We supply household robots to a large appliance maker that reopens the price every year. It wants a middle-priced set for flats and family homes: a small robot vacuum that also cleans alone, a wheeled carrier that takes a household object from room to room, and a stand that charges both and empties the vacuum's bin unattended. Customers want one system for cleaning and carrying, without lifting or plugging anything in between jobs.

The carrier takes the maker's existing accessories, so their fittings are fixed. Floors are hard or short-pile carpet, with door strips, hair and the odd spill. Cost matters in every part. Bought-in parts should be common types that can be quoted again each year, and wearing parts must be replaceable with a screwdriver.

| Need | Target or limit |
|---|---|
| Volume | 30,000 sets a year |
| Load on the carrier | 8 kg |
| Vacuum body, soft brushes aside | up to 280 mm across, 105 mm high |
| Carrier, wheels in any position | up to 450 mm across, load surface up to 230 mm high |
| Stand | up to 210 × 250 mm, 480 mm high |
| Mass of the set | up to 10 kg |
| Speed with full load, hard floor | at least 0.2 m/s |
| Sill crossed | vacuum alone 20 mm; loaded carrier 5 mm |
| Sealed suction at the floor inlet | at least 3,500 Pa |
| Dust held in the stand | at least 2 litres |
| Mains | 230 V, 470 W at most, safe to IEC 60335 |
| Accessory fittings | 22 mm pole, 1/4-20 camera screw, USB-C power |

# The design

**1. What has to move**

I reckon the carrier at 2.9 kg and a light vacuum at 1.5 kg. With 8 kg on top, 12.4 kg travels.
- Rolling drag on a hard floor: 122 N × 0.04 = 5 N. On carpet: 122 N × 0.1 = 12 N.
- A four-legged carrier can rock onto two wheels. With the load centred, one caster then bears (8 + 2.9) × 9.81 / 2 = 53.5 N, taken as 54 N.

**2. One set of brains and motors, not two**

A self-driven carrier needs its own drive motors and lidar, which doubles the dearest parts. I let the vacuum tow it.

A vacuum with a trailer behind it would be over 600 mm long and would jackknife when backing into the stand. So the carrier stands over the vacuum. Its underside is at 104 mm and the vacuum's lidar turret at 92 mm, so the lidar looks out below the carrier. A 136 × 13 mm slot in the block behind it gives a view to the rear.

**3. Making a light vacuum pull**

Alone, the vacuum grips with at most 15 N × 0.5 = 7.5 N, too little for carpet. Magnets would couple it but add no useful weight. A rigid latch would let the vacuum jack up the carrier on a door strip.

I use three sprung steel pins, lowered into brass sockets around the turret.
- Each spring presses with 4.6 N. The tyres then bear up to 15 + 14 = 29 N and grip with about 14 N.
- Each pin can rise 9 mm in its carrier, so the vacuum climbs a strip against the springs alone.
- The socket's mouth is 12.4 mm and the pin's tip 2.4 mm, so a pin finds its socket from 5 mm off.
- One N20 gearmotor and an M4 screw move all three pins on a glass-filled nylon spider. The screw locks itself. The stroke of 38 mm at 5.8 mm/s takes 6.5 s and leaves 8 mm between pin tips and turret.

**4. Wheel drive**

A 370 motor drives each 60 mm wheel through 12:44, 12:48 and 12:50, or 61:1. Its 5,800 rpm becomes 95 rpm, or 0.3 m/s. The rated 0.12 N m gives 4 N at each tyre, 8 N in all, against 5 N on a hard floor. Carpet's 12 N is above the continuous rating, though below the peak of 30 N.

**5. Casters against sills**

The front stems are 300 mm apart and the vacuum is 248 mm wide, which leaves 26 mm a side. A 32 mm wheel with 9 mm trail sweeps 25 mm, so an inward-turned wheel clears the vacuum by only 1 to 2 mm.

Larger wheels don't rescue the 5 mm sill. At the 450 mm limit, with the stems at the same angle, a 56 mm wheel just fits. With 47 N on the front pair it needs 47 × 16 / 23 = 33 N, over twice the grip. I keep the compact carrier, and the miss stands. Driven wheels under the carrier could grip by the load's own weight, but cost at least two motors, and a trial must first show that they climb 5 mm. The buyer must then say whether to pay for them or to keep loaded trips off door strips.

**6. Carrying 8 kg**

The load goes from the ABS mount into the deck, then through five hollow screw towers and 20 rim ribs into a PC-ABS pan, and down two front legs and two rear supports. Each caster stem is 5 mm steel in two 685 bearings. 54 N at 9 mm trail, and the full 14 N of grip 40 mm below the bearings, bend it with 1,046 N mm / 12.1 mm³ = 86 MPa. With all 8 kg over one caster, 93 N make that 115 MPa; soft C10C yields at about 200 MPa.

**7. Cleaning head and bin**

The roller floats in a hinged deck, 2° either way, so it follows the floor. A 4,000 Pa blower leaves 500 Pa for leaks, so foam seals the deck, filter and blower against the bin. The bin's three sealing walls lean in by 4°, so it lifts clear instead of scraping its seals. A chute admits dirt 32 mm above the bin's floor, under a rubber flap. Felt keeps hair off the roller's bush; tangling and wet floors are to be tested.

**8. Emptying without uncoupling**

The vacuum's blower is too weak to clear a bin through a long duct. The stand has a 400 W mains fan, and a 44 × 16 mm passage runs from the vacuum's rear port through the carrier's rear block. The same port shape lets the vacuum dock alone.

Two flat horns on the stand enter V grooves in the carrier, which centre and square it. Bronze leaves meet brass pads, and the carrier passes 24 V on to the vacuum.

Side by side, the bag's bucket (168 × 190 mm) and the fan's pot (106 mm) need at least 274 mm, more than the 250 mm allowed, so I stack electrics, fan and bag. At 15 kPa the lid is drawn down by 0.029 m² × 15,000 = 435 N, which its ribs, 10 mm deep, must carry. Taken one way only, each sees 1,083 N mm / 66 mm³ = 16 MPa, of ABS's 40. The walls round the mains room are V0 grades, and a low upright wall parts its floor from the low-voltage side. But the low-voltage leads of supply and relay cross that wall, and a loose lead of either kind could put mains on the contacts, so all leads in the mains room must be sleeved, and a tie at each terminal must hold the lead to its neighbour or to the part; the model has neither yet.

**9. Bought parts**

Motors, 18650 packs (3.5 Ah and 7 Ah), lidar, blower, fan, 24 V supply, relay, switches, bearings, bushes, screws, lead sleeves, cable ties and bag are bought. Most are common types. The lidar is the hardest to replace, and the lift motor's screw shaft is special; both need a second source.

**Making**
- Shells, structure, gears and windows: injection moulded. At 30,000 sets the tools pay, and bosses, ribs and guides come free. Walls need draft, and screw holes lie along the pull or in slides.
- Tyres: TPU moulded over their hubs.
- Stems, wheel shafts, roller pin, claws and sockets: cold headed.
- Contacts: stamped and bent. Pole sleeve: die-cast zinc.
- Flat seals, foam filters and flaps: die-cut. Roller sleeve: pressed silicone. Riser: sawn PVC tube. Springs: coiled steel wire.

**Cables**
- Each sensor, microswitch and key board has its own plug.
- Pack leads lie in loops, so a pack is unplugged at its hatch. The vacuum's top lifts 80 mm and the carrier's deck 150 mm before unplugging.
- No cable joins vacuum and carrier.

**Assembly**
1. Build the wheel modules and brush deck, and fit them to the chassis with sensors, blower and main board.
2. Add rear panel, bumper and top shell, then battery, bin and lid.
3. Fit casters to legs and supports, and these to the pan. Add dock block, power board, claw lift, bands and deck, then the battery.
4. Build the stand upward from its base: supply, relay, dock face, fan, shell, bucket, bag and lid. Sleeve and tie the leads in the mains room before the shell goes on, and tie those at the mains inlet before it snaps in.

**Service**
- Bin, filter, bag and stand lid come out by hand.
- The side brush has one screw. The roller comes out once its guard is unsnapped. The tail roller's pressed axle and the glued port seals still need a hold that a screwdriver undoes.
- Both packs sit behind screwed hatches.
- Each wheel module has three screws, under the vacuum's top shell. A caster comes off once its leg or support is unscrewed; the legs' screws lie under the deck.

**Check against the brief**

| Target | Verdict |
|---|---|
| 30,000 a year | the processes suit it; cycle and assembly times are to be worked out |
| 8 kg | stems at 115 of about 200 MPa; plastic parts to be worked out, whole carrier to be tested |
| Vacuum size | met: 248 mm across, 92 mm high |
| Carrier size | met: 386 mm body, 401 mm with wheels turned out, 204 mm high |
| Stand size | met: 186 × 222 mm with horns and inlet, 426 mm with pull tab and the lid resting on its foam |
| Mass | estimated 8.8 kg, which allows 0.8 kg more than the vacuum's 1.5 kg; to be weighed |
| 0.2 m/s loaded | 0.3 m/s by motor rating; to be tested |
| 20 mm sill, vacuum | missed: at most about 17 mm, set by the bumper's low edge |
| 5 mm sill, loaded | missed: under 1 mm square on, since 1 mm already takes 47 × 5.6 / 15 = 17.5 N |
| 3,500 Pa | to be tested at the inlet |
| 2 litres | met: about 2.5 litres |
| 470 W | the fan's 400 W and 65 / 0.9 = 72 W for the supply at full output make 472 W, so the dock board cuts the 24 V to its contacts while the fan runs. With the status light's 0.3 W that leaves just over 400 W, plus the board's own draw; to be tested |
| IEC 60335 | to be tested |
| Fittings | 1/4-20 insert and USB-C outlet met; a socket of 22.0 mm at its floor would leave a 22 mm pole no play, so the pole's socket is 22.3 mm there and, with its draft, 23.0 mm at its mouth. A pole can then lean by (0.15 + 0.5) / 19.7, or about 2°; the fit is to be tested, with the thickest pole too |
| Cost | not costed; every part must be quoted before release |

Weak spots: full load on carpet leaves 2 N of grip and runs the wheel motors above their continuous rating, so stronger ones are needed, and a towing trial on carpet. To gain sill height, the bumper's edge must rise above 20 mm, with the nose sloped up to it, but low obstacles will then slip under it unfelt. By friction alone the 60 mm wheels climb only 30 × (1 − cos 27°) = 3 mm of square edge. Their lugs must hook a 20 mm one, or the wheels must change; whether they do is to be tested.

**Next**

None of these is in the model below yet, and all hold up its release:
1. Settle door strips with the buyer.
2. Reshape bumper and nose.
3. Fit stronger wheel motors.
4. Add the mains room's sleeves and ties.
5. Give the tail roller's axle and the port seals a hold that a screwdriver undoes.

design.py (build123d, millimetres) builds the pieces and their assembly, and ends with product, the parts list, where each made piece names the folder of its shop programs. Its other words: bodies: what moves as one, the first standing still; joins: how the copies of a body hold; joints: a tree, each at 0 in the pose drawn; stops: copies that meet at the end of a range; couples: gears, screws, belts and cables; followers: pushed along until they touch; springs: their two ends; cables: drawn only; order: each copy with the way it comes from, and how far; show: about six seconds of the product at work; limbs: a latch, tab or flap that bends as part of its piece; carries: the load of its use; yearly: how many are made in a year; spec: the ratings, loads, sizes and flows of such a product; drives: what moves each axis; tools: tool points with their payload. Part 1 of 6:

FILE: design.py
"""Household robot in three units: a lidar vacuum, the carrier platform that it tows, and the tower that charges and empties it."""

import math
from functools import cache

from build123d import *


# Each unit is laid out about its own centre, with z from the floor. The front is -y, the robot's left +x; a bearing is counted from the front toward the left.
VACUUM_Y, TOWER_Y = 7, 276  # centres, behind the platform's
DRAFT, SEAT_DRAFT, WALL, PLAY = 0.6, 0.52, 2, 0.25
SMALL_D, SMALL_PILOT, SMALL_CLEAR, SMALL_BOSS = 2.2, 1.7, 2.5, 4.6  # tapping screws for plastics
LARGE_D, LARGE_PILOT, LARGE_CLEAR, LARGE_BOSS = 2.9, 2.3, 3.3, 6.2
COVE, SHUT_LEAN = 1, 4  # the radius of inside corners; the lean of a window's edge along which the mould's halves shut
LUG_HIGH = 4.8  # holds two diameters of a small screw
TOWER_TIP, TOWER_BORE = 9.4, 6.2  # a hollow screw tower at its top
BUSH = (4, 8, 4)  # sintered bush: bore, outside, length
BEARING, BEARING_RACE = (5, 11, 5), 6.9  # ball bearing 685

ADD, CUT, KEEP, TOOL = Mode.ADD, Mode.SUBTRACT, Mode.INTERSECT, Mode.PRIVATE
FRONT, SIDE = Plane.XZ, Plane.YZ  # features on FRONT run along -y, on SIDE along +x
BACK = Plane((0, 0, 0), x_dir=(-1, 0, 0), z_dir=(0, 1, 0))


def polar(radius, bearing, centre=(0, 0)):
    return centre[0] + radius * math.sin(math.radians(bearing)), centre[1] - radius * math.cos(math.radians(bearing))


def slope(run, angle):
    return run * math.tan(math.radians(angle))


def toward(start, distance, angle):
    return polar(distance, angle + 90, start)


def heading(start, end):
    return math.degrees(math.atan2(end[1] - start[1], end[0] - start[0]))


def swung(point, centre, angle):
    return toward(centre, math.dist(point, centre), heading(centre, point) + angle)


def pairs(*places):
    return [(side * x, y) for x, y in places for side in (1, -1)]


def radial(bearing):
    """An upright sketch plane whose features run outward at that bearing."""
    return FRONT.rotated((0, 0, bearing))


def face_of(edges):
    face = Face(Wire(edges))
    return face if face.normal_at().Z > 0 else -face


def figure(*corners):
    """A closed sketch through corners (x, y) or (x, y, fillet radius)."""
    if sum(a[0] * b[1] - a[1] * b[0] for a, b in zip(corners, corners[1:] + corners[:1])) < 0:
        corners = corners[::-1]
    points, runs = [Vector(c[0], c[1]) for c in corners], []
    for k, (point, corner) in enumerate(zip(points, corners)):
        back, on = (points[k - 1] - point).normalized(), (points[(k + 1) % len(points)] - point).normalized()
        radius, half = (*corner, 0)[2], math.radians(back.get_angle(on)) / 2
        reach, rise = radius / math.tan(half), radius / math.sin(half) - radius
        runs.append([point + back * reach, point + (back + on).normalized() * rise, point + on * reach] if radius else [point])
    edges = []
    for run, following in zip(runs, runs[1:] + runs[:1]):
        edges += [Edge.make_three_point_arc(*run)] if len(run) > 1 else []
        edges += [Edge.make_line(run[-1], following[0])] if (run[-1] - following[0]).length > 1e-6 else []
    return face_of(edges)


def oblong(x0, x1, y0, y1, radius=0):
    return figure((x0, y0, radius), (x1, y0, radius), (x1, y1, radius), (x0, y1, radius))


def panel(centre, width, height, radius=0):
    return oblong(centre[0] - width / 2, centre[0] + width / 2, centre[1] - height / 2, centre[1] + height / 2, radius)


def hull(*circles):
    """The sketch that a taut band makes round circles (centre, radius)."""
    outermost = [max(circles, key=lambda c: c[0][0] * math.cos(t) + c[0][1] * math.sin(t) + c[1]) for t in (math.radians(k + 0.3) for k in range(360))]
    ring = [c for c, before in zip(outermost, outermost[-1:] + outermost) if c != before]
    leaves = [heading(a[0], b[0]) - math.degrees(math.acos((a[1] - b[1]) / math.dist(a[0], b[0]))) for a, b in zip(ring, ring[1:] + ring[:1])]
    edges = []
    for k, (circle, following) in enumerate(zip(ring, ring[1:] + ring[:1])):
        sweep = (leaves[k] - leaves[k - 1]) % 360
        edges.append(Edge.make_three_point_arc(*(toward(*circle, leaves[k] - sweep * part) for part in (1, 0.5, 0))))
        edges.append(Edge.make_line(toward(*circle, leaves[k]), toward(*following, leaves[k])))
    return face_of(edges)


def stadium(centre, width, height):
    return panel(centre, width, height, min(width, height) / 2)


def grown(circles, by):
    return [(centre, radius + by) for centre, radius in circles]


def polygon(sides, across):
    return figure(*(toward((0, 0), across / 2 / math.cos(math.pi / sides), 90 + (k + 0.5) * 360 / sides) for k in range(sides)))


def feature(solids, mode, on):
    placed = [solid.moved(on.location) for solid in solids]
    if mode != TOOL:
        add(placed, mode=mode)
    return placed[0] if len(placed) == 1 else placed


def pad(sketches, start, end, draft=DRAFT, mode=ADD, on=Plane.XY):
    """Extrudes sketches from start to end; they narrow toward the end by the draft."""
    solids = []
    for sketch in sketches if isinstance(sketches, list) else [sketches]:
        solid = extrude(sketch, abs(end - start), dir=(0, 0, 1), taper=draft, mode=TOOL).solid()
        solids.append((solid if end > start else solid.mirror(Plane.XY)).moved(Pos(Z=start)))
    return feature(solids, mode, on)


def turn(profile, places=((0, 0),), arc=(90, 450), mode=ADD, on=Plane.XY):
    """Revolves a profile of corners (radius, z) about each place, between two bearings."""
    solid = revolve(figure(*profile).moved(radial(arc[0] - 90).location), Axis.Z, arc[1] - arc[0], mode=TOOL).solid()
    return feature([solid.moved(Pos(*place)) for place in places], mode, on)


def pegs(places, start, end, d, draft=DRAFT, mode=ADD, on=Plane.XY):
    """Round posts, d across at their end and wider toward their start by the draft."""
    return turn([(0, start), (d / 2 + abs(end - start) * math.tan(math.radians(draft)), start), (d / 2, end), (0, end)], places, mode=mode, on=on)


def holes(places, start, end, d, draft=0, on=Plane.XY):
    return pegs(places, start, end, d, draft, CUT, on)


def seats(places, mouth, end, d):
    """Drafted holes for what is pressed in: 0.09 tight at their end."""
    return holes(places, mouth + math.copysign(0.3, mouth - end), end, d - 0.09, SEAT_DRAFT)


def coved(core, end, radius=COVE, axis=Axis.Z):
    """A form with its lowest (0) or highest (-1) edges rounded, so that floor and walls meet in a radius."""
    return core.fillet(radius, core.edges().group_by(axis)[end])


def screw_towers(places, outside, inside, top, on=Plane.XY):
    """Hollow towers that take a screw from outside, its head one wall short of their top."""
    way = math.copysign(1, top - inside)
    pegs(places, inside - way * 0.2, top, TOWER_TIP, on=on)
    holes(places, outside - way, top - way * WALL, TOWER_BORE, DRAFT, on)
    holes(places, top - way * 2 * WALL, top + way, LARGE_CLEAR, on=on)


def pilots(places, mouth, end, large=False, on=Plane.XY):
    """Cored holes for tapping screws, to size at their mouth."""
    d = (LARGE_PILOT if large else SMALL_PILOT) + 0.04 - 2 * abs(end - mouth) * math.tan(math.radians(DRAFT))
    holes(places, mouth + math.copysign(0.3, mouth - end), end, d, DRAFT, on)


def bosses(places, root, top, large=False, deep=None, on=Plane.XY):
    """Bosses with pilot holes for tapping screws."""
    way = math.copysign(1, top - root)
    pegs(places, root - way * 0.2, top, LARGE_BOSS if large else SMALL_BOSS, on=on)
    pilots(places, top, top - way * (deep or min(abs(top - root), 15)), large, on)


def grille(centre, columns, rows, across, up):
    """Hole centres in staggered rows."""
    return [(centre[0] + (c - (columns - 1) / 2 + (r % 2) / 2) * across, centre[1] + (r - (rows - 1) / 2) * up) for r in range(rows) for c in range(columns - r % 2)]


def other_hand(part, plane):
    with BuildPart() as handed:
        add(mirror(part, about=plane, mode=TOOL))
    return handed.part


# ---------------------------------------------------------------- gears and drives
FINE, COARSE, SHIFT, BACKLASH = 0.5, 0.6, 0.3, 0.12  # modules; pinions are shifted out, wheels in
PINION_TEETH, FIRST_TEETH, SECOND_TEETH, OUTPUT_TEETH, IDLER_TEETH, ROLLER_TEETH = 12, 44, 48, 50, 34, 28
GEAR_WALL, GEARS_FROM, GEARS_LONG, CASE_DEEP = 1.6, 2, 9, 11.5  # depths from the motor's face
GEARS_TO, COVER_TOP = GEARS_FROM + GEARS_LONG, CASE_DEEP + GEAR_WALL
GEAR_PIN, END_PLAY, GEAR_FACE, THIN_FACE = 2, 0.15, 4.5, 3.5
PIN_SPAN, PIN_VENT = (0.5, 12.5), 1.2  # a gear's pin lies between two shoulders, in case and cover
MOTOR_D, MOTOR_LONG, FLAT_MOTOR_D, FLAT_MOTOR_LONG = 24.4, 30.8, 32, 19.5  # motors 370 and 500
MOTOR_SCREWS, MOTOR_BOSS, MOTOR_SHAFT, MOTOR_THREAD, FLAT_MOTOR_THREAD, MOTOR_ROOM = 8.5, 6.4, 2, 3, 2, 11.6  # the 370's face: two M3 at 17, boss 6.4
SHAFT_HEAD, SHAFT_HEX, SHAFT_D, SHAFT_KNURL, LEAD_IN = (7, 1.2), (4.6, 4.5), (3.97, 12.8), (3.6, 8.8), 0.5  # output shaft: across, long
OUTPUT_LONG, OUTPUT_HUB, BUSH_BOSS, BUSH_SPAN = 8.7, 3.6, 12, 12.5
WEB, GATE_SUNK, GATE_POST = 2, 0.4, 2.2  # a wheel's web; the depth of a gate under the running face, and the post that takes it


def apart(module, *teeth):
    return module * sum(teeth) / 2


def tip_radius(module, teeth, shift=-SHIFT):
    return module * (teeth / 2 + 1 + shift)


def meshed(driver, driver_teeth, driver_turn, place, teeth):
    """How far a gear is turned so that a gap meets the driver's tooth."""
    line = heading(driver, place)
    return line + 180 + 180 / teeth - (driver_turn - line) * driver_teeth / teeth


def motor_holes(motor, first):
    return [toward(motor, MOTOR_SCREWS, heading(motor, first) + side * 90) for side in (1, -1)]


# ---------------------------------------------------------------- vacuum
VACUUM_R, VACUUM_H = 124, 92
FLOOR, FLOOR_TOP, CEILING, PLATE_TOP, LID_UNDER, LID_TOP = 12, 14.4, 69.5, 71.5, 74.1, 76
LID_R, PLATE_R, FENCE_R, FENCE_TOP = 112, 105.5, 112.3, 70.7
SKIRT_FOOT, SKIRT_R, SKIRT_LEAN, SKIRT_FROM, PANEL_HALF = 13.5, 122.5, 2.2, 93, 64  # lean: how far the wall draws in; the bearing where it starts
STRIP_FOOT, STRIP_WIDEST, BUMPER_FOOT, BUMPER_R, BUMPER_LEAN, BUMP = 17.5, 21, 24.5, 123, 2.5, 3
GATE_RELIEF, BAND_GATE_X = (14, 0.2), 27  # a strip clears the stub of the gate above it
STRIP_SCREWS = [polar(119.3, bearing) for bearing in (-78, -28, 28, 78)]
EYE_Z, FRONT_WINDOW, SIDE_WINDOW, SIDE_LASER_AT = 48, (60, 28), (18, 28), -66
SIDE_WINDOW_AT = (-polar(BUMPER_R - 1, SIDE_LASER_AT)[1], EYE_Z)
VENTS, VENT_D = [(114, grille((0, 42), 13, 11, 4.4, 4)), (-112, grille((0, 36), 7, 8, 4.4, 3.4))], 1.7
TURRET_R, COLLAR_TOP, CAP_UNDER = 34, 79.5, 86.5
CAP_BEARINGS, CAP_POST = [45 + 90 * k for k in range(4)], (7, 3.4)  # the posts between the turret's slots: their width, and the radius of the slots' corners
CAP_LEGS = [polar(30, bearing) for bearing in CAP_BEARINGS]
CLAW_CIRCLE, CLAW_D, SOCKET_D, SOCKET_BORE, SOCKET_FLANGE, SOCKET_FOOT = 60, 8, 12, 8.6, 13.5, 63.5
SOCKET_MOUTH, SOCKET_FLOOR = 12.4, 65  # the claw bears on its floor
SOCKETS = [polar(CLAW_CIRCLE, bearing) for bearing in (60, -60, 180)]
KEYS_AT, KEY_PITCH, KEY_SIZES, KEY_BOARD_D, KEY_SCREWS = (0, -67), 16, (16, 11), 32, 11.5
KEYS = [(0, KEYS_AT[1] + side * KEY_PITCH / 2) for side in (-1, 1)]
KEY_BOARD_TOP, KEY_SWITCH_H, KEY_GAP, KEY_WEB, KEY_RIM, BOARD_T = 66.5, 1.6, 0.35, 2.2, 4.2, 1.6
MAGNETS, MAGNET = [*pairs((88, -10)), (44, 84)], (6, 2)
SHELL_SCREWS, SHELL_JOINT = [*pairs((56, -89), (78, -30), (80, 76)), (15, 46)], 60
PANEL_SCREWS = pairs(polar(114.5, 160))
TONGUE_X, TONGUE_Z, TONGUE_PEG, TONGUE_W, TONGUE_T, PEG_D = 70, 64.5, -76, 12, 2.6, 3  # bumper guides
SWAY, SIDE_BUFFER = (1.5, 2), (86, -56, 66)  # a knock from the side moves a bumper so far across and back; x, y and z of the ledges that then take it
BUMP_SPRING, BUMP_SPRING_AT, BUMP_SEAT = (6, 0.4, 14), (42, 65.6), -95  # outside, wire, fitted length
SWITCH_PINS, SWITCH_T, SWITCH_HINGE, SWITCH_REACH, SWITCH_LIFT, SWITCH_SWING, SWITCH_FREE = 3.25, 5.8, (-5.4, 5.3), 10.8, 12.5, 10.5, 7.8  # 13 x 6 microswitch
BUMP_SWITCH, BUMP_SWITCH_Z, PUSHER, PUSHER_GAP = (28, -96), 25, (5, 2.6), 1.4
BUFFER_X, BUFFER_Z, GUIDE_TRAVEL = 59.5, (34, 58), BUMP + 1  # the buffers end the stroke, not the guide pegs
CLIFF, CLIFF_R, CLIFF_AT = (10, 6, 9), 103, (25, -25, 61, -61)
LASER, LASER_FOOT, LASER_EAR = (14, 8, 18), 39, 7  # wide, deep, high; its ear behind its middle
LASERS = [((12, -105), 0), ((-12, -105), 0), (polar(108, SIDE_LASER_AT), SIDE_LASER_AT)]
LASER_EARS = [polar(-LASER_EAR, bearing, place) for place, bearing in LASERS]
PACK, BAY_Y, BAY_TOP, HATCH_T = (70, 37, 37), -50.5, 53, 1.6  # four 18650 cells
HATCH_SCREWS = [(-22, BAY_Y - 23.2), (39.7, -38)]
MAIN_BOARD = [(-36, -39, 2), (88, -39, 2), (88, -58, 2), (68, -78, 2), (47, -78, 2), (47, -95, 2), (-47, -95, 2), (-47, -78, 2), (-68, -78, 2), (-68, -58, 2), (-36, -58, 2)]
MAIN_BOARD_Z, MAIN_SCREWS, MAIN_REST = 55, [(-31, -82), (31, -82), (76, -47)], (-30, -45)
MAIN_SWITCH_AT, MAIN_LEVER, ANTENNA, ANTENNA_AT = (-26, -56), 8.6, (25, 8, 0.4), (58, 108.6, 56)  # the switch lies under the lid; the antenna's bearing, radius and height
SPEAKER_AT, SPEAKER = (60, -58), (20, 4)
LIDAR_EARS, LIDAR_Z, LIDAR_MOTOR = [polar(38, bearing) for bearing in (25, -25, 155, -155)], 66, (-42, 4)
PAD_X, PAD_Z, PAD, PAD_LEG, PAD_SUNK = 55, 28, (10, 22, 0.5), (4, 4.5), 10.8  # charging pads beside each port, tall enough for the claws' give; their seats lie so far ahead of its land
PAD_SEAT, PAD_SEAT_FROM = (63, 16.2, 43), (49.5, 45)  # the flat round a pad: its outer edge, foot and top; its inner edge on the vacuum and on the platform
PORT_Z, PORT, PORT_POCKET, PORT_LAND = 31, (44, 16), (63, 31), 118.5
PORT_SEAL, SEAL_FLARE, SEAL_WALL = (2, 5.5), 3, 1.2  # a lip that finds the land anywhere in its pocket: its foot's width and its height
REAR_WINDOW, REAR_WINDOW_Z = (76, 11), 59

# wheel modules, as (y, z)
WHEEL_R, WHEEL_W, RIM_R, ARM_X, WHEEL_FROM = 30, 13, 26, 70, 16.5  # the wheel's inner face, from the motor's face
AXLE, PIVOT, PIVOT_D, DROP = (0, WHEEL_R), (50, 23), 4, 24
SECOND_AT = toward(AXLE, apart(COARSE, PINION_TEETH, OUTPUT_TEETH), 30)
FIRST_AT = toward(SECOND_AT, apart(COARSE, PINION_TEETH, SECOND_TEETH), 30)
MOTOR_AT = toward(FIRST_AT, apart(FINE, PINION_TEETH, FIRST_TEETH), -35)
ARM_ROOM = [(AXLE, tip_radius(COARSE, OUTPUT_TEETH) + 0.7), (SECOND_AT, tip_radius(COARSE, SECOND_TEETH) + 0.7), (FIRST_AT, tip_radius(FINE, FIRST_TEETH) + 0.7), (MOTOR_AT, MOTOR_ROOM), (PIVOT, 2.8)]
ARM_SCREWS = [(26, 21), (-12.5, 44.5), (46.5, 54.5)]
HORN, ANCHOR, WHEEL_SPRING, HOOK_EYE, HOOK_LUG, HOOK_LONG = (59, 65.6), (-20, 65.6), (4, 0.45), 1.6, (2.2, 2), 3.3  # each hook closes round a lug's rim, through its eye; the lug's radius and thickness
STOP_PEG, STOP_PEG_D, ARM_REST = (52, 44), 7, (1, 52.5)  # the peg ends the drop; a post of the shell bears on the rest
HOUSING_FROM, HOUSING_IN, HOUSING_OUT, HOUSING_TOP, HOUSING_ENDS = 15.6, 31, 32.8, 62.8, (-34, 58.5)
HOUSING_EARS, EAR_Z = [(-16, 37), (22, 37), (64.5, 20)], 23  # y, depth
DROP_SWITCH = (33.6, 47.5)

# brush deck, as (y, z)
ROLLER_R, ROLLER_SPAN, FINS, SLEEVE_BORE, FIN_R = 17, (-55, 45), 6, 15, 17.8  # the axis's height; the floor bends the fins back by the rest
ROLLER_AT, DECK_SPAN, HOOD_R, DECK_FOOT, DECK_WALL = (0, ROLLER_R), (-64, 51), 18.5, 7, 1.8
ROLLER_BUSH_X, ROLLER_SQUARE, ROLLER_HUB, END_NOTCH = -60, 4, 8, (9.2, 13)  # the roller tips out through the notch: wide, top
FELT, ROLLER_PIN_HEAD, ROLLER_PIN_GRIP = (4, 10, 1), (6, 1), 10  # a felt washer keeps hair and grit from the bush; the pin's head holds both on the roller
ROLLER_JOURNAL = ROLLER_SPAN[0] - ROLLER_BUSH_X + END_PLAY
IDLER_AT = toward(ROLLER_AT, apart(COARSE, IDLER_TEETH, ROLLER_TEETH), 85)
ROLLER_FIRST_AT = toward(IDLER_AT, apart(COARSE, IDLER_TEETH, PINION_TEETH), 105)
ROLLER_MOTOR_AT = toward(ROLLER_FIRST_AT, apart(FINE, PINION_TEETH, FIRST_TEETH), 180)
ROLLER_ROOM = [(ROLLER_AT, tip_radius(COARSE, ROLLER_TEETH, SHIFT) + 0.7), (IDLER_AT, tip_radius(COARSE, IDLER_TEETH) + 0.7), (ROLLER_FIRST_AT, tip_radius(FINE, FIRST_TEETH) + 0.7), (ROLLER_MOTOR_AT, MOTOR_ROOM)]
ROLLER_SCREWS = [(15.8, 34), (-20.6, 28)]
DUCT_X, DUCT, DECK_PIVOT, TRUNNION, FLOAT = -15, (28, 16), (60, 28.5), (4, 5), 2
DUCT_END, DUCT_FLANGE, INLET_GAP = 65.6, (33, 21), 2.2  # the flange's front, its size, and its gap to the bin, in which the inlet seal lets the deck float
CRADLES, TRUNNION_STUB = (9, DUCT_X - DUCT[0] / 2 - 2), 5.6  # the left one stands clear of the rear claw socket
DECK_REST, DECK_STOP, RUNNERS, RUNNER_W = 31, (-60, 0), (-60, 48.2), 2.4  # the deck rides on its runners, and floats as far down as up
CATCHES, CATCH_W, CATCH_Z, GUARD_T, GEARBOX_LUG = (-44, 28), 10, 16, 2, 6.4

# side brush, as (x, y)
BRUSH_AT, BRUSH_R, BRUSH_ARMS, BRUSH_TURN, BRUSH_MOTOR_Z = (-66, -66), 58, 4, 16, 37.5
BRUSH_WIDE, STRANDS_FROM = (4.4, 8), 42  # an arm at the hub and at its tip, which is slit into three strands
BRUSH_FIRST_AT = toward(BRUSH_AT, apart(COARSE, PINION_TEETH, OUTPUT_TEETH), 50)
BRUSH_MOTOR_AT = toward(BRUSH_FIRST_AT, apart(FINE, PINION_TEETH, FIRST_TEETH), 95)
BRUSH_ROOM = [(BRUSH_AT, tip_radius(COARSE, OUTPUT_TEETH) + 0.7), (BRUSH_FIRST_AT, tip_radius(FINE, FIRST_TEETH) + 0.7), (BRUSH_MOTOR_AT, 11)]
BRUSH_SCREWS = [(-77, -49.5), (-46, -65)]
BRUSH_OUTPUT = GEARS_TO - GEAR_FACE  # the output gear's depth under the motor
BRUSH_BOSS, BRUSH_HUB, SPINDLE_D, BRUSH_HEX = (9.7, 22), (4.8, 9.3), 7, (5.6, 3)  # foot and top of the spindle's bearing and of the brush's hub

# bin and blower
BIN_SPAN, BIN_FRONT, BIN_BACK, BIN_FOOT, BIN_TOP, BIN_WALL = (-71, 26.7), 68.7, 106.3, 15, 72, 1.5  # its plan at the top
BIN_BAY, BIN_SHOULDER, BIN_ROUND = (-35, 57.5), -27, [(-50, 96.5, 60), (BIN_SPAN[0], 82, 6)]  # it reaches forward beside the duct, and follows the lid's edge behind
BIN_WEDGE, BIN_KNEE, BIN_LEAD_IN = 4, 44, 0.8  # the three walls that bear on seals lean in, two of them below the knee, so that the foot passes clear of the foam
BIN_INLET, CHUTE_Y, CHUTE_TOP, CHUTE_SEAT, INLET_SWING = (DUCT[0] - 4, DUCT[1] - 4), (72, 84), 49, 1.3, 55  # a chute lets the dirt in high above the floor
FLAP_AT, FLAP_HOLE, BIN_OUTLET, FOAM_T, FOAM_GAP = -8.5, (20, 14), 18, 3, 2
BIN_FILTER, FILTER_Y, PLEATS, MESH_T, FILTER_GAP = (17, 29, 52), 87.5, 14, 1, 3  # 200 square centimetres of paper behind a mesh
BIN_GRIP, BIN_GRIP_TURN, BIN_POCKET, BIN_TAB = (-47.5, 79.5), 33, (16, 19, 11), ((-52, BIN_BAY[1]), 12, 11)
BIN_CATCHES, BIN_CATCH, BIN_CATCH_Z = [(BIN_TAB[0][0], BIN_BAY[1] + BIN_WALL, 1), (-12, BIN_BACK - BIN_WALL, -1)], (10, 1.8), 68.3  # x, the wall's inner face, and the way inward
BLOWER_AT, BLOWER_R, BLOWER_NECK, BLOWER_SPAN, RING, RING_X = (84, 42), 24, 22, (31.4, 46.9), (28, 4.8), (26.6, 54.1)

# casters
STEM_PLAY, STEM_HEAD, STEM_GRIP, STEM_TIP = 0.02, (1.5, 1.2), 6.5, 2.4  # the head's overhang and height
STEM, NOSE_STEM = dict(d=BEARING[0], span=22, play=0.1, clip=(4, 9, 0.7)), dict(d=BUSH[0], span=13, play=0.5, clip=(3.2, 7, 0.6))  # end play under the clip; clips to DIN 6799: groove, outside, thick
CASTER = dict(radius=16, width=14, trail=9, cheek=4.3, top=40, neck=11, nose=7.5, stem=STEM)
NOSE_CASTER = dict(radius=9, width=9, trail=6, cheek=3.2, top=28, neck=9, nose=4, stem=NOSE_STEM)
CASTER_HUB_R, CASTER_AXLE, HUB_CAP, TREAD_GROOVES, TREAD_GROOVE = 12.5, 3, (9, 1), (-2.6, 2.6), (1.2, 0.4)
NOSE_AT, WELL_R = (0, -91), 16.5
TAIL_AT, TAIL_R, TAIL_HUB_R, TAIL_W, TAIL_LUG = (104, 6), 5, 2.5, 9, 3.2  # (y, z); it takes the tail when the vacuum tows or speeds up
BEVEL_FROM, SKID_X, SKID_LOW = -107, 18.4, 4  # bevel and skids lift the nose onto a threshold of 17

# ---------------------------------------------------------------- platform
BAND_R, BAND_FOOT, BAND_LEAN, BAND_TOP, BAND_WALL, BAND_LIP_R, BAND_GAP = 193, 121, 3, 195, 2.8, 182.4, 6  # the gap lies ahead of the centre
SKIRT_LOW, SKIRT_INSIDE = 111, 184.6
LIMIT_SCREW = 1.7
PAN_R, PAN_UNDER, PAN_TOP, PAN_ROUND, PAN_RIM = 181, 104, 107, 8, 191
FACE_Z, FACE_R, FACE_HALF, FACE_ENDS, FACE_BLEND, EYE_X, EYE_D, EYE_LINE = 155.5, 189, 24.5, 19.5, 2.5, 62, 36, 2.4
EYE_BASE, EYE_BOARD, EYE_BOARD_D, EYE_SCREWS = 163, 159.5, 40, pairs((8, 0))  # ahead of the centre
SKIRT_GATE = polar(SKIRT_INSIDE + 1.5, 8)  # a flat pad underneath for the sprue
SKIRT_SCREWS = [polar(188, bearing) for bearing in (-80, -38, -17, 0, 17, 38, 80)]
BAND_TONGUE_X, BAND_TONGUE_Z, BAND_PEG = 134, 168, 105
BAND_BUFFER_X, BAND_BUFFER_Z, BAND_SIDE_BUFFER = 106, (128, 172), (176, -12, 150)
BAND_SPRING_AT, BAND_SEAT, BAND_SWITCH, BAND_SWITCH_Z = (30, 127), -168.5, (52, -160), 122
DECK_R, DECK_RIM, DECK_FLOOR, DECK_T, DISH = 184, 199, 178, 3, (163, 177)
SHELF, SHELF_Z, CAMERA_AT, CAMERA_D, USB_AT, USB = [((0, -158), 36), ((-42, -160), 17), ((42, -160), 17)], 197.5, (0, -150), 40, (28, -141), (9, 3.2, 7.4)
SHELF_SLANT, SHELF_SLOTS, SHELF_SLOT_DEEP = 31, (0, 13), 1  # the socket and, opposite it, two shallow slots follow the shelf's edge
USB_PLACE = Pos(*USB_AT) * Rot(Z=-SHELF_SLANT)
CONTROL_AT, CONTROL_D, CONTROL_TOP, CONTROL_TURN, CONTROL_BOARD = (108, -115), 40, 200, 43, 193
NUB_AT, NUB_D, TAB_AT, NUB_TAB = (0, 172), 23, -138, ((-8, 174), 2.5, 7)
BLANKS, BLANK_HIGH = [(pairs((22, 147)), 6, 12), (pairs((38, 145)), 12, 12)], 0.8  # covers beside the nub, moulded with the deck
DISC_AT, DISC_R, MOUNT_TOP, MOUNT_DRAFT = (0, 22), 106, 203, 8
MOUNT_SEAL, MOUNT_GROOVE, UPSTAND = (201, 209, 3), 2, 6  # a foam ring under the mount keeps spills in the dish: bore, outside, thick; its groove's depth; the lip round the spider
MOUNT = [((0, 8), 86), ((40, 72), 38), ((-40, 72), 38)]
POLE_AT, POLE_BORE, POLE_D, POLE_FLANGE, POLE_LONG = (0, -19), 22.3, 25.3, 35, 20  # the bore at its floor leaves a 22 pole some play
INSERTS, INSERT, TERMINAL_AT, TERMINAL, TERMINAL_WAYS = pairs((51, -28), (58, 73)), (5, 8), (0, 65), (32, 13, 8), [6 * k - 12 for k in range(5)]
TERMINAL_EARS = pairs((20, 0))
TERMINAL_PLINTH, INSERT_RECESS, INSERT_CAP = (42, 20, 1.2), (11, 1), (14, 1.2)
MOUNT_SCREWS = pairs((26, -56), (66, 44), (24, 94))
LATCH_Y, LATCH_W, LATCH_Z, LATCH_SPAN, LATCH_PUSH, LATCH_WALL = 20, 28, (189, 198), (68, 93), 4, 1.6
DECK_SCREWS, DECK_JOINT = [(0, -42), *pairs((65, -42), (128, 72))], 164
DECK_FEET, DECK_FOOT_SPAN, DECK_EDGE = [side * bearing for side in (1, -1) for bearing in (34, 40, 60, 76, 92, 108, 122, 142, 157, 172)], (175, 179.2), BAND_TOP + 0.8  # ribs that stand on the pan's rim
CAMERA_INSERT, CAMERA_PEGS, CAMERA_PEG = (6.35, 8, 9.5), pairs((14, CAMERA_AT[1])), (3, 3, 3.8)  # tripod thread 1/4-20 (ISO 1222), and a hole and a slot for a camera's pins, under the cap: across, deep, the slot's length
LEG_AT, LEG_R, LEG_AXIS, LEG_FOOT, LEG_TOP, LEG_HALF, LEG_WALL, STEM_R, LEG_FLUTES, FLUTE_PITCH = 59, 184, 180, 40, 110.5, 29, 2.6, 175, 11, 4.4
STEM_TOP = LEG_FOOT + STEM["span"]
LEG_FLANGE, LEG_SCREWS, LEG_BOSS_TOP = (49, 30, 130), [*pairs((35, -164)), (0, -141)], 115  # half widths outside and inside, inner radius
SUPPORT_FRONT, SUPPORT_INSIDE, SUPPORT_FOOT, REAR_STEM, SUPPORT_WINDOW_AT, SUPPORT_WINDOW = 96, 84, 44, (118.5, 127.5), (137.5, 71), (18, 30)
SUPPORT_SCREWS = [(104, 113), (99, 140)]
BLOCK_HALF, BLOCK_FOOT, BLOCK_FACE_R, BLOCK_BACK_R, BLOCK_LAND, BLOCK_WALL = 82, 11.6, 128, 186, 183, 2.3
SLOT, SLOT_Z, SLOT_FLARE, BLOCK_WINDOW, BLOCK_WINDOW_Z = (136, 13), 82, 2, (58, 9), 61
BLOCK_SCREWS, BLOCK_SEAT, BLOCK_COVER_SCREWS, BLOCK_JOINT = pairs((30, 150), (66, 136)), 103, pairs((72, 42), (69, 62)), 136
SEAL_SQUEEZE, GUIDE_RIB_X, GUIDE_RIB_Z, GUIDE_PLAY = 0.5, 72, (20, 34), 0.5  # two ribs centre the vacuum's tail under the claws
COVER_WINDOW, COVER_WINDOW_Z = (22, 11), 65  # toward the tower
LEAF, LEAF_REACH, LEAF_PRESS, LEAF_WINDOW = (8, 0.4), 24.4, 0.3, (9.4, 23, 39)  # contact leaves, behind the wall: how far the crest is drawn into the pad; the window's width, foot and top
CREST_Z, LEAF_ROOT_Z, LEAF_HOLE_Z, LEAF_PEG_Z, LEAF_TOP, LEAF_PEG = 30, 56.5, 60, 64, 70, 1.6
LEAF_AHEAD = PAD[2] - PAD_SUNK - LEAF_PRESS + LEAF_REACH  # its back, from the port's land
CLAW_POINT, CLAW_LIFT, SPIDER_Z, SPIDER_T, PADDLE_T, CLAW_RING, CLAW_BUSH = (2.4, 4), 38, 139, 12, 8, (20, 3), (8, 12, 8)
CLAW_GIVE = (-3, 9)  # a seated claw's travel in the spider: the vacuum rises so far on a door strip
CLAW_CLIP, CLAW_CLIP_Z, CLAW_SPRING = (7, 14, 0.9), 121.6, (10.4, 0.7, 22.5)  # clip to DIN 6799; outside, wire, fitted length
CLAW_LONG = SPIDER_Z + SPIDER_T - CLAW_GIVE[0] - SOCKET_FLOOR
RETAINER, CLAW_BUSH_Z = (9, 12.04, 0.3), PAN_UNDER + CLAW_RING[1] + 0.6  # a toothed ring under each bush: bore, outside, thick
CLAWS, LIFT_AT, GUIDE_TOP = [(x, y + VACUUM_Y) for x, y in SOCKETS], (0, VACUUM_Y), CLAW_BUSH_Z + CLAW_BUSH[2] + WALL
LIFT_MOTOR_Z, LIFT_SCREW, THRUST, THRUST_RACE = 134.5, (4, 0.7, 56), (3, 10, 4), 5.2  # the screw's upper end runs in a ball bearing 623
FRAME_FOOT, FRAME_FLOOR, FRAME_RIM, FRAME_SCREWS = 114, 117, 122, [(-14, -14), (16, -14), (-18, 21), (30, 21)]
YOKE_SCREWS, YOKE_JOINT, YOKE_UNDER, YOKE_TOP = [(x, VACUUM_Y) for x in (-21.5, 33)], 182, LIFT_MOTOR_Z + LIFT_SCREW[2], 197
ROD_AT, ROD, ROD_FOOT, SLEEVE_FOOT = (18, VACUUM_Y), (7.97, 85), 110, 123  # the rod keeps the spider level
FRAME_X, FRAME_COVE, LIMIT_Y, LIMIT_PRESSED = 13.5, 0.8, 36, 6.1
LIMITS_Z = (SPIDER_Z - LIMIT_PRESSED, SPIDER_Z + PADDLE_T + CLAW_LIFT + LIMIT_PRESSED)
BIG_PACK, BIG_BAY_Y, BIG_BAY_TOP, BIG_HATCH, BIG_HATCH_SCREWS = (138, 38, 38), -75, 146, (176, 48), pairs((46, -101), (32, -49))
POWER_BOARD_AT, POWER_BOARD, POWER_BOARD_Z = (-68, 41), (80, 76), 113
POWER_SCREWS = [(sx * (POWER_BOARD[0] / 2 - 4), sy * (POWER_BOARD[1] / 2 - 4)) for sx in (1, -1) for sy in (1, -1)]
SLIDER_AT, SLIDER, SLIDER_TRAVEL, SLIDE_SWITCH, SLIDE_LEVER, SLIDE_SWITCH_Z = (145, 30), (42, 20), 4, (12.7, 6.9, 8), (4, 3, 4), 110.5  # radius, bearing
PAN_SLOT_AT, PAN_SLOT = (150, -101), (70, 16)
PAN_GATE, PAN_CABLE_HOLES, PAN_ANTENNA = (0, -20), pairs((67, 151), (128, 107)), (-64, 108)
FLOOR_SENSOR_AT, FLOOR_SENSOR_TILT, FLOOR_SENSOR_BEARINGS = (166, 108.5), 35, (39, -39)  # radius and height; each looks at the floor 100 ahead of a front caster
BEACON = (10, 6, 7)  # infrared transceiver

# ---------------------------------------------------------------- tower
TOWER, TOWER_H, TOWER_CORNER, TOWER_FOOT, TOWER_WALL, TOWER_DRAFT = (186, 218), 403, 45, 3, 2.3, 0.52  # the wall at its ends; it thickens toward the middle by the cores' draft
FLUTES_FROM, FLUTES_TO, FLUTE_DEEP, FLUTE_WIDE = 227, 400, 0.4, 3.4
TOWER_VENT, TOWER_VENT_D = grille((67, 180), 8, 21, 5.4, 3.8), 2.3
DOCK_HALF, DOCK_TOP, DOCK_CORNER, DOCK_R, DOCK_WALL = 79, 216, 14, 196, 2.3  # the dock's face is laid out about the platform's centre
HORN_TIP, HORN_R, HORN_ROOT, HORN_Z, HORN_T = (71, 168.8), 3.5, ((68.5, 192), 9.5), 25, 10  # two flat horns stop the platform, or the vacuum alone, before it crushes seal and leaves; centres and radii of their ends
HORN_V, HORN_GROOVE, HORN_PLAY, SHROUD = 40, 13, 0.1, (1.6, 3.5)  # their grooves' half angle and height; a collar round each leaf ends its travel: its wall, and its gap to the pad
DOCK_WINDOW, DOCK_WINDOW_Z, STATUS = (114, 14), 75, (58, 2.6)
DOCK_LEAF_Y, DOCK_SEAL_Y, DOCK_SPIGOT = BLOCK_LAND + LEAF_AHEAD, BLOCK_LAND + PORT_SEAL[1] - SEAL_SQUEEZE, 205
SHROUD_Y = BLOCK_LAND - PAD_SUNK + PAD[2] + SHROUD[1]
DOCK_BOARD, DOCK_BOARD_Y, DOCK_BOARD_SCREWS, DOCK_LUGS = (96, 34), 207.4, pairs((43, DOCK_WINDOW_Z + 13)), pairs((36, 204))
BAFFLE, BAFFLE_WALL, BAFFLE_PEGS, BAFFLE_PEG, BEAM_PITCH, BEAM_SLIT = (32, 13, 7.6), 1.2, pairs((17, 0)), 2, 5, 1  # it parts the three homing beams
BASE_TOP, FEET, SHELL_LUGS, LUG_H, DOCK_LUG_H = 6.5, pairs((56, -62), (52, 80)), pairs((66, -77), (66, 77)), 14, 6.4
DOCK_TAB_Z, BACK_SCREWS = (208.5, 211.5), pairs((32, 12.5))  # the dock's face hangs on the shell's front bosses; two screws tie the shell's back to the base
FAN_AT, FAN_D, FAN_SPAN, POT_R, POT_FOOT, FAN_RING = (0, 25), 96, (113, 217), 53, 105, (74, 50, 8)
SPOUT_TURN, SPOUT_Z, SPOUT, SPOUT_WALL = 26, 172, (40, 64), 3  # the spout points at the vent, and leads the fan's air past none of the mains parts
VENT_SEAL, VENT_GAP, EXHAUST_AT, EXHAUST_T = 4, 3, 75, 10  # foam closes the gap between spout and shell
POT_PLACE, POT_LUGS = Pos(*FAN_AT) * Rot(Z=SPOUT_TURN), [polar(60, 45 + 90 * k) for k in range(4)]
POT_FEET, POT_JOINT, POT_SCREWS = [polar(44, bearing, FAN_AT) for bearing in (60, -60, 180)], 96, [tuple((POT_PLACE * Pos(*lug)).position)[:2] for lug in POT_LUGS]
BUCKET, BUCKET_FOOT, BUCKET_FLANGE, BUCKET_TOP, BUCKET_WALL = (168, 190, 36), 222, 391.5, 397.3, 3  # it bears the fan's suction
RISER_Y, RISER, HOLDER_Z, ELBOW_MOUTH, ELBOW_SOCKET, COLLAR = -50, (32, 1.5), 362, 26, (14, 21), (64, 60, 2)
BAG, BAG_BULGE, BAG_FOOT = (148, 102, 152), 36, 236  # 2.5 litres with its bulges beside the riser
COLLAR_Z, BAG_SEAL, BAG_SEAL_GAP, BAG_NECK, BAG_LEAD = HOLDER_Z - 6, ((54, 26), PORT, 3, 3), 2, 3, (27, -44)
GROMMET, CONNECTOR, CONNECTOR_X = (8, 12, 1.8), (12, 6, 4), 22  # for the bag switch's lead: the hole that its plug passes, and the flanges
LID_T, LID_SEAL, TAB, TAB_Y = 3, (4, 8), (30, 22, 4.5), -80
LID_BACK = TOWER[1] / 2 - TOWER_WALL - 0.8  # a flat that keeps the gate's mark off the shell, while the corners guide the lid
LID_RIB, LID_RIB_PITCH = (1.7, 10), (24, 22)  # they bear the fan's suction
SUPPLY_AT, SUPPLY, SUPPLY_HOLES, RELAY_AT, RELAY, RELAY_HOLES, ELECTRICS_Z = (-42, 48), (50.8, 76.2, 25), (44.5, 69.9), (42, 48), (45, 60, 23), 47.6, 15
SUPPLY_SCREWS = [(SUPPLY_AT[0] + sx * SUPPLY_HOLES[0] / 2, SUPPLY_AT[1] + sy * SUPPLY_HOLES[1] / 2) for sx in (1, -1) for sy in (1, -1)]
RELAY_SCREWS = [(RELAY_AT[0], RELAY_AT[1] + side * RELAY_HOLES / 2) for side in (1, -1)]
INLET, INLET_Z, PARTITION_Y = (27.5, 32), 32, -14  # cut-out of an IEC 60320 C18 inlet

# ---------------------------------------------------------------- where the plugs stand on the boards
MAIN_PLUGS = {
    "pack": (4, -45), "right wheel": (-28, -44), "roller": (23, -44), "left wheel": (38, -44), "blower": (58, -45), "pads": (69, -56), "beacon": (68, -66), "speaker": (59, -74), "keys": (17, -62),
    "side brush": (-43, -62), "lidar": (-54, -62), "left laser": (10, -91), "right laser": (0, -91), "side laser": (-10, -91), "left bumper": (19, -91), "right bumper": (-19, -91),
    "front left cliff": (41, -91), "front right cliff": (-41, -91), "left cliff": (77, -61), "right cliff": (-62, -74), "left drop": (82, -55), "right drop": (-63.5, -62),
}
POWER_PLUGS = {
    "pack": (-20, -31), "switch": (-3, -31), "left eye": (16, -34), "right eye": (9, -34), "left bumper": (28, -34), "right bumper": (22, -27), "keys": (34, -26), "left floor": (34, -19), "right floor": (-34, -24),
    "usb": (32.5, -11.5), "lift": (34, -2.6), "lower limit": (35, 4), "upper limit": (35, 10), "pads": (-6, 32), "leaves": (-16, 32), "accessory": (22, 32),
    "left beacon": (34, 17), "right beacon": (-27, 33), "front beacon": (34, 24), "rear beacon": (6, 33),
}
DOCK_PLUGS = {"supply": (38, -11), "leaves": (24, -11), "bag": (-21, -11), "relay": (-38, -11), "light": (-29.5, -11)}
MAIN_RADIO, POWER_RADIO, RADIO_SOCKET = (0, -72), (0, 6), (6, 6.3)  # the modules, and where their coax sockets lie
KEY_PLUG, EYE_PLUG = (0, 0), (0, -7)

# ================================================================ gears, shafts and wheels
def gear(module, teeth, shift):
    """Involute teeth at 20 degrees, the first one on +x."""
    pitch, angle = module * teeth / 2, math.radians(20)
    base, root, tip = pitch * math.cos(angle), pitch - module * (1.25 - shift), tip_radius(module, teeth, shift)
    involute = lambda r: math.tan(math.acos(base / r)) - math.acos(base / r)
    thickness = module * (math.pi / 2 + 2 * shift * math.tan(angle)) - BACKLASH / 2
    half = lambda r: math.degrees(thickness / 2 / pitch + involute(pitch) - involute(max(r, base)))
    foot, edges = max(root, base), []
    flank = [foot, foot + 0.4 * (tip - foot), tip]
    for middle in (k * 360 / teeth for k in range(teeth)):
        up, down = ([toward((0, 0), r, middle + side * half(r)) for r in radii] for side, radii in ((-1, flank), (1, flank[::-1])))
        start, end, after = (toward((0, 0), root, middle + a) for a in (-half(root), half(root), 360 / teeth - half(root)))
        edges += [Edge.make_line(start, up[0])] if root < base else []
        edges += [Edge.make_three_point_arc(*up), Edge.make_line(up[-1], down[0]), Edge.make_three_point_arc(*down)]
        edges += [Edge.make_line(down[-1], end)] if root < base else []
        edges.append(Edge.make_line(end, after))
    return face_of(edges)


def web_gate(module, teeth):
    return module * teeth / 4, 0, GATE_SUNK


def web(module, teeth, face, hub=4.6):
    """Cores a wheel out between hub and rim, from its underside, and leaves a post for the gate."""
    rim = module * (teeth / 2 - 1.25 - SHIFT) - 1.6
    turn([(hub, -1), (rim, -1), (rim - 0.3, face - WEB), (hub + 0.3, face - WEB)], mode=CUT)
    pegs([web_gate(module, teeth)[:2]], face - WEB / 2, GATE_SUNK, GATE_POST)


def make_pinion():
    with BuildPart() as pinion:
        extrude(gear(FINE, PINION_TEETH, SHIFT), GEAR_FACE)
        holes([(0, 0)], 0, GEAR_FACE, MOTOR_SHAFT - 0.06)
    return pinion.part

def stepped_gear(module, teeth):
    with BuildPart() as wheel:
        extrude(gear(module, teeth, -SHIFT), THIN_FACE)
        web(module, teeth, THIN_FACE, 2.6)
        pad(gear(COARSE, PINION_TEETH, SHIFT), THIN_FACE, GEARS_LONG, 0)
        holes([(0, 0)], 0, GEARS_LONG, GEAR_PIN + 0.08)
    return wheel.part


def make_first_gear():
    return stepped_gear(FINE, FIRST_TEETH)


def make_second_gear():
    return stepped_gear(COARSE, SECOND_TEETH)


def make_output_gear():
    with BuildPart() as wheel:
        extrude(gear(COARSE, OUTPUT_TEETH, -SHIFT), GEAR_FACE)
        web(COARSE, OUTPUT_TEETH, GEAR_FACE, OUTPUT_HUB)
        pegs([(0, 0)], GEAR_FACE, OUTPUT_LONG, 2 * OUTPUT_HUB)
        holes([(0, 0)], 0, OUTPUT_LONG, SHAFT_KNURL[0] - 0.08)
        holes([(0, 0)], OUTPUT_LONG, OUTPUT_LONG - LEAD_IN, SHAFT_KNURL[0] - 0.08, 45)
    return wheel.part


def make_brush_gear():
    """The side brush's gear, in one with its spindle: a collar, the journal, and a hexagon that takes the brush's screw."""
    collar, journal, tip = (BRUSH_MOTOR_Z - BRUSH_OUTPUT - z for z in (BRUSH_BOSS[1] + 0.1, BRUSH_HUB[1], BRUSH_HUB[1] - BRUSH_HEX[1]))
    with BuildPart() as wheel:
        extrude(gear(COARSE, OUTPUT_TEETH, -SHIFT), GEAR_FACE)
        web(COARSE, OUTPUT_TEETH, GEAR_FACE, 4)
        pegs([(0, 0)], GEAR_FACE, collar, SPINDLE_D + 1.8)
        pegs([(0, 0)], collar, journal, SPINDLE_D)
        pad(polygon(6, BRUSH_HEX[0]), journal, tip, 0)
        holes([(0, 0)], -1, tip - 7.5, 3.4, DRAFT)
        pilots([(0, 0)], tip, tip - 6)
    return wheel.part


def make_idler_gear():
    with BuildPart() as wheel:
        extrude(gear(COARSE, IDLER_TEETH, -SHIFT), GEAR_FACE)
        web(COARSE, IDLER_TEETH, GEAR_FACE, 2.6)
        pegs([(0, 0)], GEAR_FACE, GEARS_LONG, 4.1)
        holes([(0, 0)], 0, GEARS_LONG, GEAR_PIN + 0.08)
    return wheel.part


def make_roller_gear():
    with BuildPart() as wheel:
        extrude(gear(COARSE, ROLLER_TEETH, SHIFT), GEAR_FACE)
        turn([(2.8, -1), (6.2, -1), (6, GEAR_FACE - 2), (3, GEAR_FACE - 2)], mode=CUT)
        pegs([(0, 0)], GEAR_FACE, GEARS_TO, ROLLER_HUB - 0.1)  # runs in the case
        pegs([(0, 0)], 0, -2, 3.9, 0)  # runs in the cover
        pad(polygon(4, ROLLER_SQUARE + 0.4), GEARS_TO, GEAR_FACE - 1, mode=CUT)
        holes([(0, 0)], -2, GEAR_FACE, 1.6)
    return wheel.part


def make_output_shaft():
    """From the head's seat: a hexagon for the wheel, the journal, and a knurled end that enters the gear at any angle."""
    journal = -SHAFT_HEX[1] - SHAFT_D[1]
    with BuildPart() as shaft:
        turn([(0, 0), (SHAFT_HEAD[0] / 2, 0), (SHAFT_HEAD[0] / 2, SHAFT_HEAD[1], 0.4), (0, SHAFT_HEAD[1])])
        pad(polygon(6, SHAFT_HEX[0]), 0, -SHAFT_HEX[1], 0)
        pegs([(0, 0)], -SHAFT_HEX[1], journal, SHAFT_D[0], 0)
        pegs([(0, 0)], journal, journal - SHAFT_KNURL[1], SHAFT_KNURL[0], 0)
        chamfer(shaft.edges().group_by(Axis.Z)[0], LEAD_IN)
    return shaft.part


HUB_FROM = GEARS_TO + 0.2 + SHAFT_D[1]  # depth of the wheel's hub


def make_wheel_hub():
    """Its inner face on z = 0."""
    hub = HUB_FROM - WHEEL_FROM
    with BuildPart() as wheel:
        turn([(0, hub), (5, hub), (5.1, WHEEL_W - 2), (6.6, WHEEL_W - 2), (6.7, 2), (7.9, 2), (8.1, WHEEL_W - 2), (RIM_R - 2.1, WHEEL_W - 2), (RIM_R - 1.9, 0), (RIM_R, 0), (RIM_R - 0.15, WHEEL_W), (0, WHEEL_W)])  # hub, hair guard, web, rim
        pad([oblong(7.5, RIM_R - 1, -0.7, 0.7).rotate(Axis.Z, 60 * k + 30) for k in range(6)], WHEEL_W - 1.9, 3)
        holes([(0, 0)], WHEEL_W + 1, hub + SHAFT_HEX[1], SHAFT_HEAD[0] + 0.5)
        extrude(polygon(6, SHAFT_HEX[0] - 0.04), WHEEL_W, mode=CUT)
    return wheel.part


def make_wheel_tyre():
    lugs = 24
    with BuildPart() as tyre:
        turn([(RIM_R, 0), (WHEEL_R, 0, 0.8), (WHEEL_R, WHEEL_W, 0.8), (RIM_R - 0.15, WHEEL_W)])
        for start, offset in ((-0.1, 0), (WHEEL_W + 0.1, 0.5)):  # two staggered rows of tread
            pad([oblong(WHEEL_R - 1.6, WHEEL_R + 1, -1.3, 1.3).rotate(Axis.Z, (k + offset + 0.25) * 360 / lugs) for k in range(lugs)], start, WHEEL_W / 2, 1, CUT)
    return tyre.part


def gear_case(room, lugs, motor, first, pins):
    """The half of a gearbox that carries the motor."""
    pad(hull(*grown(room, GEAR_WALL + 0.15)), CASE_DEEP, 0)
    pad(hull(*grown(room, 0.15)), CASE_DEEP, GEAR_WALL, mode=CUT)
    pegs(lugs, CASE_DEEP, 0, SMALL_BOSS + 0.4)
    motor_seat(motor, first, pins, PIN_SPAN[0])


def motor_seat(motor, first, pins, pin_foot, thread=MOTOR_THREAD):
    pegs(pins, GEAR_WALL - 0.2, GEARS_FROM - END_PLAY, 4.4, 0)
    holes(pins, pin_foot, GEARS_FROM, GEAR_PIN - 0.03)
    holes(pins, -1, GEARS_FROM, PIN_VENT)
    holes([motor], -1, GEARS_FROM, MOTOR_BOSS + 0.1)
    holes(motor_holes(motor, first), -1, GEAR_WALL + 0.1, thread + 0.2)


def gear_cover(room, lugs, pins):
    pad(hull(*grown(room, GEAR_WALL + 0.15)), CASE_DEEP, COVER_TOP, 0)
    pegs(lugs, CASE_DEEP, COVER_TOP, SMALL_BOSS + 0.6, 0)
    pegs(pins, CASE_DEEP + 0.2, GEARS_TO + END_PLAY, 4.4, 0)
    holes(pins, GEARS_TO, PIN_SPAN[1] + 0.1, GEAR_PIN + 0.05)
    holes(pins, GEARS_TO, COVER_TOP + 1, PIN_VENT)
    holes(lugs, GEARS_TO, COVER_TOP + 1, SMALL_CLEAR)


def bush_seats(places, start, end, sizes=BUSH):
    """Seats for two bushes or bearings, whose far faces lie at start and end, with a shoulder between."""
    way, (_, bore, long) = math.copysign(1, end - start), sizes
    seats(places, start - way, start + way * long, bore)
    seats(places, end + way, end - way * long, bore)
    holes(places, start, end, bore - 1.4, 0.6)


@cache
def make_left_arm_case():
    with BuildPart() as case:
        pad(oblong(ARM_REST[0] - 2, ARM_REST[0] + 2, ARM_REST[1] - 5, ARM_REST[1]), CASE_DEEP, 0)
        gear_case(ARM_ROOM, ARM_SCREWS, MOTOR_AT, FIRST_AT, [FIRST_AT, SECOND_AT])
        pegs([PIVOT], GEAR_WALL - 0.2, CASE_DEEP, 7.4)
        pegs([AXLE], GEAR_WALL - 0.2, GEARS_FROM + 1.8, 2 * OUTPUT_HUB + 3.6, 0)  # a cup that centres the output gear for its shaft
        holes([AXLE], GEARS_FROM + 2, GEARS_FROM, 2 * OUTPUT_HUB + 0.5, 7)
        holes([PIVOT], -1, CASE_DEEP, PIVOT_D + 0.12)
        holes([PIVOT], CASE_DEEP + 1, 4, PIVOT_D + 0.4, DRAFT)
        pilots(ARM_SCREWS, CASE_DEEP, GEAR_WALL)
    return case.part


@cache
def make_left_arm_cover():
    shoulder = HOUSING_FROM - 0.3
    with BuildPart() as cover:
        gear_cover(ARM_ROOM, ARM_SCREWS, [FIRST_AT, SECOND_AT])
        pad(hull((STOP_PEG, 5.5), (HORN, HOOK_LUG[0])), CASE_DEEP, shoulder)  # the spring's horn
        holes([HORN], HOUSING_FROM, CASE_DEEP + HOOK_LUG[1], 10, DRAFT)
        holes([HORN], CASE_DEEP - 1, HOUSING_FROM, HOOK_EYE)
        pegs([STOP_PEG], shoulder, HOUSING_OUT, STOP_PEG_D)
        holes([STOP_PEG], CASE_DEEP - 1, HOUSING_OUT - 2, STOP_PEG_D - 3.6, DRAFT)
        pegs([PIVOT], COVER_TOP, shoulder, 7.6)
        holes([PIVOT], HOUSING_FROM, GEARS_TO, PIVOT_D + 0.1, DRAFT)
        pegs([AXLE], COVER_TOP, GEARS_TO + BUSH_SPAN + 0.1, BUSH_BOSS)
        bush_seats([AXLE], GEARS_TO + 0.3, GEARS_TO + 0.3 + BUSH_SPAN)
    return cover.part


def switch_pegs(places, root, way, on=Plane.XY):
    """Their ends are melted over once the switch is on."""
    pegs(places, root, root + way * (SWITCH_T + 1.2), 1.96, SEAT_DRAFT, on=on)


def housing_outline(inset):
    front, back = HOUSING_ENDS[0] + inset, HOUSING_ENDS[1] - inset
    foot = FLOOR_TOP + 0.3 - 2 * inset
    return figure((front, foot), (back, foot), (back, HOUSING_TOP - inset, 12 - inset), (front, HOUSING_TOP - inset, 30 - inset))


@cache
def make_left_wheel_housing():
    with BuildPart() as housing:
        pad(housing_outline(0), HOUSING_FROM, HOUSING_OUT)
        pad(hull((ANCHOR, HOOK_LUG[0]), ((ANCHOR[0] + 1, 53), 4)), HOUSING_FROM, HOUSING_FROM + HOOK_LUG[1], 0)  # the spring's lug
        holes([ANCHOR], HOUSING_FROM - 1, HOUSING_IN, HOOK_EYE)
        pad(housing_outline(GEAR_WALL), HOUSING_FROM - 0.1, HOUSING_IN, mode=CUT)
        pegs([PIVOT], HOUSING_IN + 0.1, HOUSING_FROM, 7.6)
        seats([PIVOT], HOUSING_FROM, HOUSING_FROM + 7, PIVOT_D)
        holes([PIVOT], HOUSING_OUT + 1, HOUSING_FROM + 9, 3.4, DRAFT)
        switch_pegs([(DROP_SWITCH[0], DROP_SWITCH[1] + side * SWITCH_PINS) for side in (1, -1)], HOUSING_IN + 0.1, -1)
        with BuildSketch(Plane.XY.offset(HOUSING_IN - 0.05)):  # its end stops the arm's drop
            SlotArc(Edge.make_three_point_arc(*(swung(STOP_PEG, PIVOT, DROP * part) for part in (-0.04, 0.5, 0.97))), STOP_PEG_D + 0.6)
        extrude(amount=3, mode=CUT)
        for y, depth in HOUSING_EARS:
            reach = (y - 4, y + 4, HOUSING_OUT - 0.2, depth + 3.5) if depth > HOUSING_OUT else (HOUSING_ENDS[1] - 0.8, y + 3.5, HOUSING_FROM, depth + 4)
            pad(oblong(*reach[:2], EAR_Z, EAR_Z + WALL), *reach[2:])
        holes([(y, depth) for y, depth in HOUSING_EARS], -EAR_Z + 1, -EAR_Z - WALL - 1, LARGE_CLEAR, on=FRONT)
        holes([(DROP_SWITCH[0] - 9, DROP_SWITCH[1] + 5)], HOUSING_IN - 0.05, HOUSING_OUT + 1, 4.5)  # the switch's lead
    return housing.part


def make_right_arm_case():
    return other_hand(make_left_arm_case(), Plane.XZ)


def make_right_arm_cover():
    return other_hand(make_left_arm_cover(), Plane.XZ)


def make_right_wheel_housing():
    return other_hand(make_left_wheel_housing(), Plane.XZ)


# ================================================================ brush deck and side brush
def hood_outline(radius, foot):
    flare = (ROLLER_R - foot) * math.tan(math.radians(1))
    shoulder = ROLLER_R + radius
    return figure((-radius - flare, foot), (radius + flare, foot), (radius - 0.35, shoulder, radius - 0.4), (-radius + 0.35, shoulder, radius - 0.4))


def hood_form(inset, foot):
    """The roller's tunnel, inset from its outside, with drafted ends."""
    tunnel = pad(hood_outline(HOOD_R + DECK_WALL - inset, foot), DECK_SPAN[0] - 1, DECK_SPAN[1] + 1, 0, TOOL, SIDE)
    return tunnel & pad(oblong(DECK_SPAN[0] + inset, DECK_SPAN[1] - inset - 0.3, -30, 30), foot, 50, mode=TOOL)


def bin_walls(z):
    """The outside of the bin at a height: y of its front and of its back, and x of its left."""
    drawn_in = slope(BIN_TOP - max(z, BIN_KNEE), DRAFT) + slope(max(BIN_KNEE - z, 0), BIN_WEDGE)
    return BIN_FRONT + drawn_in, BIN_BACK - drawn_in, BIN_SPAN[1] - slope(BIN_TOP - z, BIN_WEDGE)


INLET_FACE = Plane(Pos(DUCT_X, bin_walls(DECK_PIVOT[1])[0], DECK_PIVOT[1]) * Rot(X=BIN_WEDGE) * BACK.location)
PORT_FACE = Plane(Pos(FLAP_AT, bin_walls(PORT_Z)[1], PORT_Z) * Rot(X=-BIN_WEDGE) * BACK.location)
OUTLET_X, PORT_MOUTH = bin_walls(BLOWER_AT[1])[2], bin_walls(PORT_Z)[1] + FOAM_GAP
BLOWER_AXIS = Pos(OUTLET_X, *BLOWER_AT) * Rot(Y=BIN_WEDGE) * Pos(-OUTLET_X, 0)  # square to the bin's left wall
FILTER_SEAT = Pos(bin_walls(BIN_FOOT + BIN_WALL)[2] - BIN_WALL - FILTER_GAP, FILTER_Y, BIN_FOOT + BIN_WALL + 0.03) * Rot(Y=BIN_WEDGE)  # the foot of the filter's clean side


def filter_face(height):
    """Where the filter's mesh lies, so far up it."""
    return (FILTER_SEAT * Pos(-BIN_FILTER[0] - MESH_T, 0, height)).position


def duct_bore(grow=0):
    return pad(panel((-DUCT_X, DECK_PIVOT[1]), DUCT[0] - 2 * DECK_WALL + 2 * grow, DUCT[1] - 2 * DECK_WALL + 0.4 + 2 * grow, 2), DUCT_END + 4, 2, mode=TOOL, on=BACK)
